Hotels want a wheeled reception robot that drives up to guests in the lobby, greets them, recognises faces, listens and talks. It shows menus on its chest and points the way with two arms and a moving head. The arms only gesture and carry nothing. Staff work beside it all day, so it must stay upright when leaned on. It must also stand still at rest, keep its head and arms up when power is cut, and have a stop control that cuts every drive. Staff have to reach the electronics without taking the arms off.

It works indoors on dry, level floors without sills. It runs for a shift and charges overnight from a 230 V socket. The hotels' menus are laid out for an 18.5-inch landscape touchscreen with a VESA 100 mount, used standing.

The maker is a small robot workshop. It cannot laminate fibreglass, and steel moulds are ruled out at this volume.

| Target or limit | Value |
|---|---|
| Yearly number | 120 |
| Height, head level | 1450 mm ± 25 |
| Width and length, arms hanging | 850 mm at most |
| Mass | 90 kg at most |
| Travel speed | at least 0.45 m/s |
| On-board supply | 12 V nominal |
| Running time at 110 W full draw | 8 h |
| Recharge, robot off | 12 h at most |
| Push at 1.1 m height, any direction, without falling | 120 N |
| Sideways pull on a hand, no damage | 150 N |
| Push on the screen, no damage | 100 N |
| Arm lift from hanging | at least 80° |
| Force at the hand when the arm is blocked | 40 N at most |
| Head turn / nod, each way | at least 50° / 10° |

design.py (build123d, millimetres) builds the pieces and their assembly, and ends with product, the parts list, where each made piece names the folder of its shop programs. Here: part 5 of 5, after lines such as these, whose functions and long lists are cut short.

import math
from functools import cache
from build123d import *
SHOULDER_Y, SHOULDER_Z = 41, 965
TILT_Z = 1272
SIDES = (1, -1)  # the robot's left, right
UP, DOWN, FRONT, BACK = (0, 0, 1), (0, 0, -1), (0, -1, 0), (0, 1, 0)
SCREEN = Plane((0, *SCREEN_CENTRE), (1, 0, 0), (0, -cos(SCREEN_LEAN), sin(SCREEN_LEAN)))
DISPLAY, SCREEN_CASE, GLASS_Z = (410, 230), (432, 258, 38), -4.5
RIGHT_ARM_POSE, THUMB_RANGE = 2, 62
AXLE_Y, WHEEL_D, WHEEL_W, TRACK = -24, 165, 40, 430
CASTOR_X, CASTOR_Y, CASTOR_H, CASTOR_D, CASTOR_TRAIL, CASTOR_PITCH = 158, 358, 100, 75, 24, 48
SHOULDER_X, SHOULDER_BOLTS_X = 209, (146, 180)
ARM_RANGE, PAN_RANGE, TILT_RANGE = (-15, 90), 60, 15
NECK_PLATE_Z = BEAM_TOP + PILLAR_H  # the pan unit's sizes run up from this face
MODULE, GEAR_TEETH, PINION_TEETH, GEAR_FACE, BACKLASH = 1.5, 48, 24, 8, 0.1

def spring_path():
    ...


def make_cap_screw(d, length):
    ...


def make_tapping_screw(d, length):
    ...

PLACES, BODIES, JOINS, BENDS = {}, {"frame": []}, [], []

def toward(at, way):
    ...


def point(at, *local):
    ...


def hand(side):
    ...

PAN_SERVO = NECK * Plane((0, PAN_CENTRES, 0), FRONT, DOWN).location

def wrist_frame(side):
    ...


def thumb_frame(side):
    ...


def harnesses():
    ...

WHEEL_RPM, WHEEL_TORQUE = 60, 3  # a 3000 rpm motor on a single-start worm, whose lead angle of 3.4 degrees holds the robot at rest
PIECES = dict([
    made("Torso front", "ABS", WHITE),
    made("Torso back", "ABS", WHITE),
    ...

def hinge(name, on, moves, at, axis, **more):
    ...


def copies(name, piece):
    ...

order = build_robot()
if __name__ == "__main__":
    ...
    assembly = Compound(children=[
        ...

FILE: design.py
        *copies("Cap screw M6x40", make_cap_screw(6, 40)),  # Cap screw M6x40
        *copies("Tapping screw 2.2x13", make_tapping_screw(2.2, 13)),  # Tapping screw 2.2x13
        *copies("Tapping screw 2.9x9.5", make_tapping_screw(2.9, 9.5)),  # Tapping screw 2.9x9.5
        *copies("Tapping screw 2.9x13", make_tapping_screw(2.9, 13)),  # Tapping screw 2.9x13
        *copies("Tapping screw 3.9x25", make_tapping_screw(3.9, 25)),  # Tapping screw 3.9x25
        *copies("Tapping screw 3.9x32", make_tapping_screw(3.9, 32)),  # Tapping screw 3.9x32
    ])

    product = {
        "name": "Hotel reception robot",
        "yearly": 120,
        "pieces": PIECES,
        "bodies": BODIES,
        "joins": JOINS,
        "joints": [
            *(hinge(f"{hand(s)} wheel", "frame", f"{hand(s)} wheel", (s * TRACK / 2, AXLE_Y, WHEEL_D / 2), (1, 0, 0)) for s in SIDES),
            *(hinge(f"{hand(s)} castor swivel", "frame", f"{hand(s)} castor fork", (s * CASTOR_X, CASTOR_Y, CASTOR_H - 10), UP) for s in SIDES),
            *(hinge(f"{hand(s)} castor wheel", f"{hand(s)} castor fork", f"{hand(s)} castor wheel", (s * CASTOR_X, CASTOR_Y + CASTOR_TRAIL, CASTOR_D / 2), (1, 0, 0)) for s in SIDES),
            hinge("left shoulder", "frame", "left arm", (SHOULDER_X + 26, SHOULDER_Y, SHOULDER_Z), (-1, 0, 0), range=list(ARM_RANGE)),
            hinge("right shoulder", "frame", "right arm", (-SHOULDER_X - 26, SHOULDER_Y, SHOULDER_Z), (-1, 0, 0), range=[a - RIGHT_ARM_POSE for a in ARM_RANGE]),
            hinge("head pan", "frame", "neck", (0, 0, NECK_PLATE_Z + 36), UP, range=[-PAN_RANGE, PAN_RANGE]),
            hinge("pan pinion", "frame", "pan pinion", point(PAN_SERVO, 0, 0, 10), UP),
            hinge("head tilt", "neck", "head", (0, 0, TILT_Z), (1, 0, 0), range=[-TILT_RANGE, TILT_RANGE]),
            hinge("left thumb", "left arm", "left thumb", thumb_frame(1).position, toward(thumb_frame(1), DOWN), range=[0, THUMB_RANGE], holds_by=["Wave washer-1", "Thumb-1"]),
            hinge("right thumb", "right arm", "right thumb", thumb_frame(-1).position, toward(thumb_frame(-1), UP), range=[-THUMB_RANGE, 0], holds_by=["Wave washer-2", "Thumb-2"]),
        ],
        "couples": [{"follows": "pan pinion", "drive": "head pan", "ratio": -GEAR_TEETH / PINION_TEETH, "between": ["Pan pinion-1", "Pan gear-1"]}],
        "drives": [
            *({"joint": f"{hand(s)} wheel", "by": [f"Wheel gearmotor-{k}", f"Wheel gearmotor output-{k}"], "rated": WHEEL_TORQUE, "peak": 5.5, "speed": 6 * WHEEL_RPM, "brake": True} for k, s in enumerate(SIDES, 1)),
            *({"joint": f"{hand(s)} shoulder", "by": [f"Arm gearmotor-{k}", f"Arm gearmotor output-{k}"], "rated": 9, "peak": 9, "speed": 45, "brake": True} for k, s in enumerate(SIDES, 1)),
            {"joint": "head pan", "by": ["Servo-1", "Servo output-1"], "rated": 2, "peak": 6, "speed": 60},
            {"joint": "head tilt", "by": ["Servo-2", "Servo output-2"], "rated": 1.1, "peak": 1.8, "speed": 40},
        ],
        "tools": [{"on": f"Claw {hand(s)}-1", "at": point(wrist_frame(s), 0, -120, 0), "payload_kg": 0} for s in SIDES],  # the arms only gesture
        "bends": BENDS,
        "springs": [{"copy": f"Tilt spring-{k}", "from": ["neck", point(at, *spring_path()[0] @ 0)], "to": ["head", point(at, *spring_path()[-1] @ 1)]} for k, at in enumerate(PLACES["Tilt spring"], 1)],
        "rolls": {"along": list(FRONT), "wheels": [[f"{hand(s)} {joint}", f"{piece}-{k}"] for joint, piece in (("wheel", "Wheel tyre"), ("castor wheel", "Castor wheel")) for k, s in enumerate(SIDES, 1)]},
        "harnesses": harnesses(),
        "order": order,
        "show": [
            {"light": True, "seconds": 0.3},
            {"move": {"roll": 500, "head tilt": -12}, "seconds": 2},
            {"move": {"right shoulder": 60, "head pan": -35, "head tilt": 14}, "seconds": 1.5},
            {"move": {"right shoulder": 0, "left shoulder": 80, "head pan": 55, "head tilt": 0}, "seconds": 2},
            {"move": {"left shoulder": 0, "head pan": 0}, "seconds": 2},
        ],
        "spec": {
            "size": [None, None, 1450], "grams": 71000,
            "volts": 12, "watts": 110, "run_hours": 8,
            "loads": [  # a guest's hand
                {"on": "Claw left-1", "newtons": 150, "way": [1, 0, 0], "at": point(wrist_frame(1), 20, -60, 0)},
                {"on": "Touchscreen-1", "newtons": 100, "way": toward(SCREEN.location, DOWN), "at": point(SCREEN.location, 0, 0, GLASS_Z)},
            ],
        },
    }
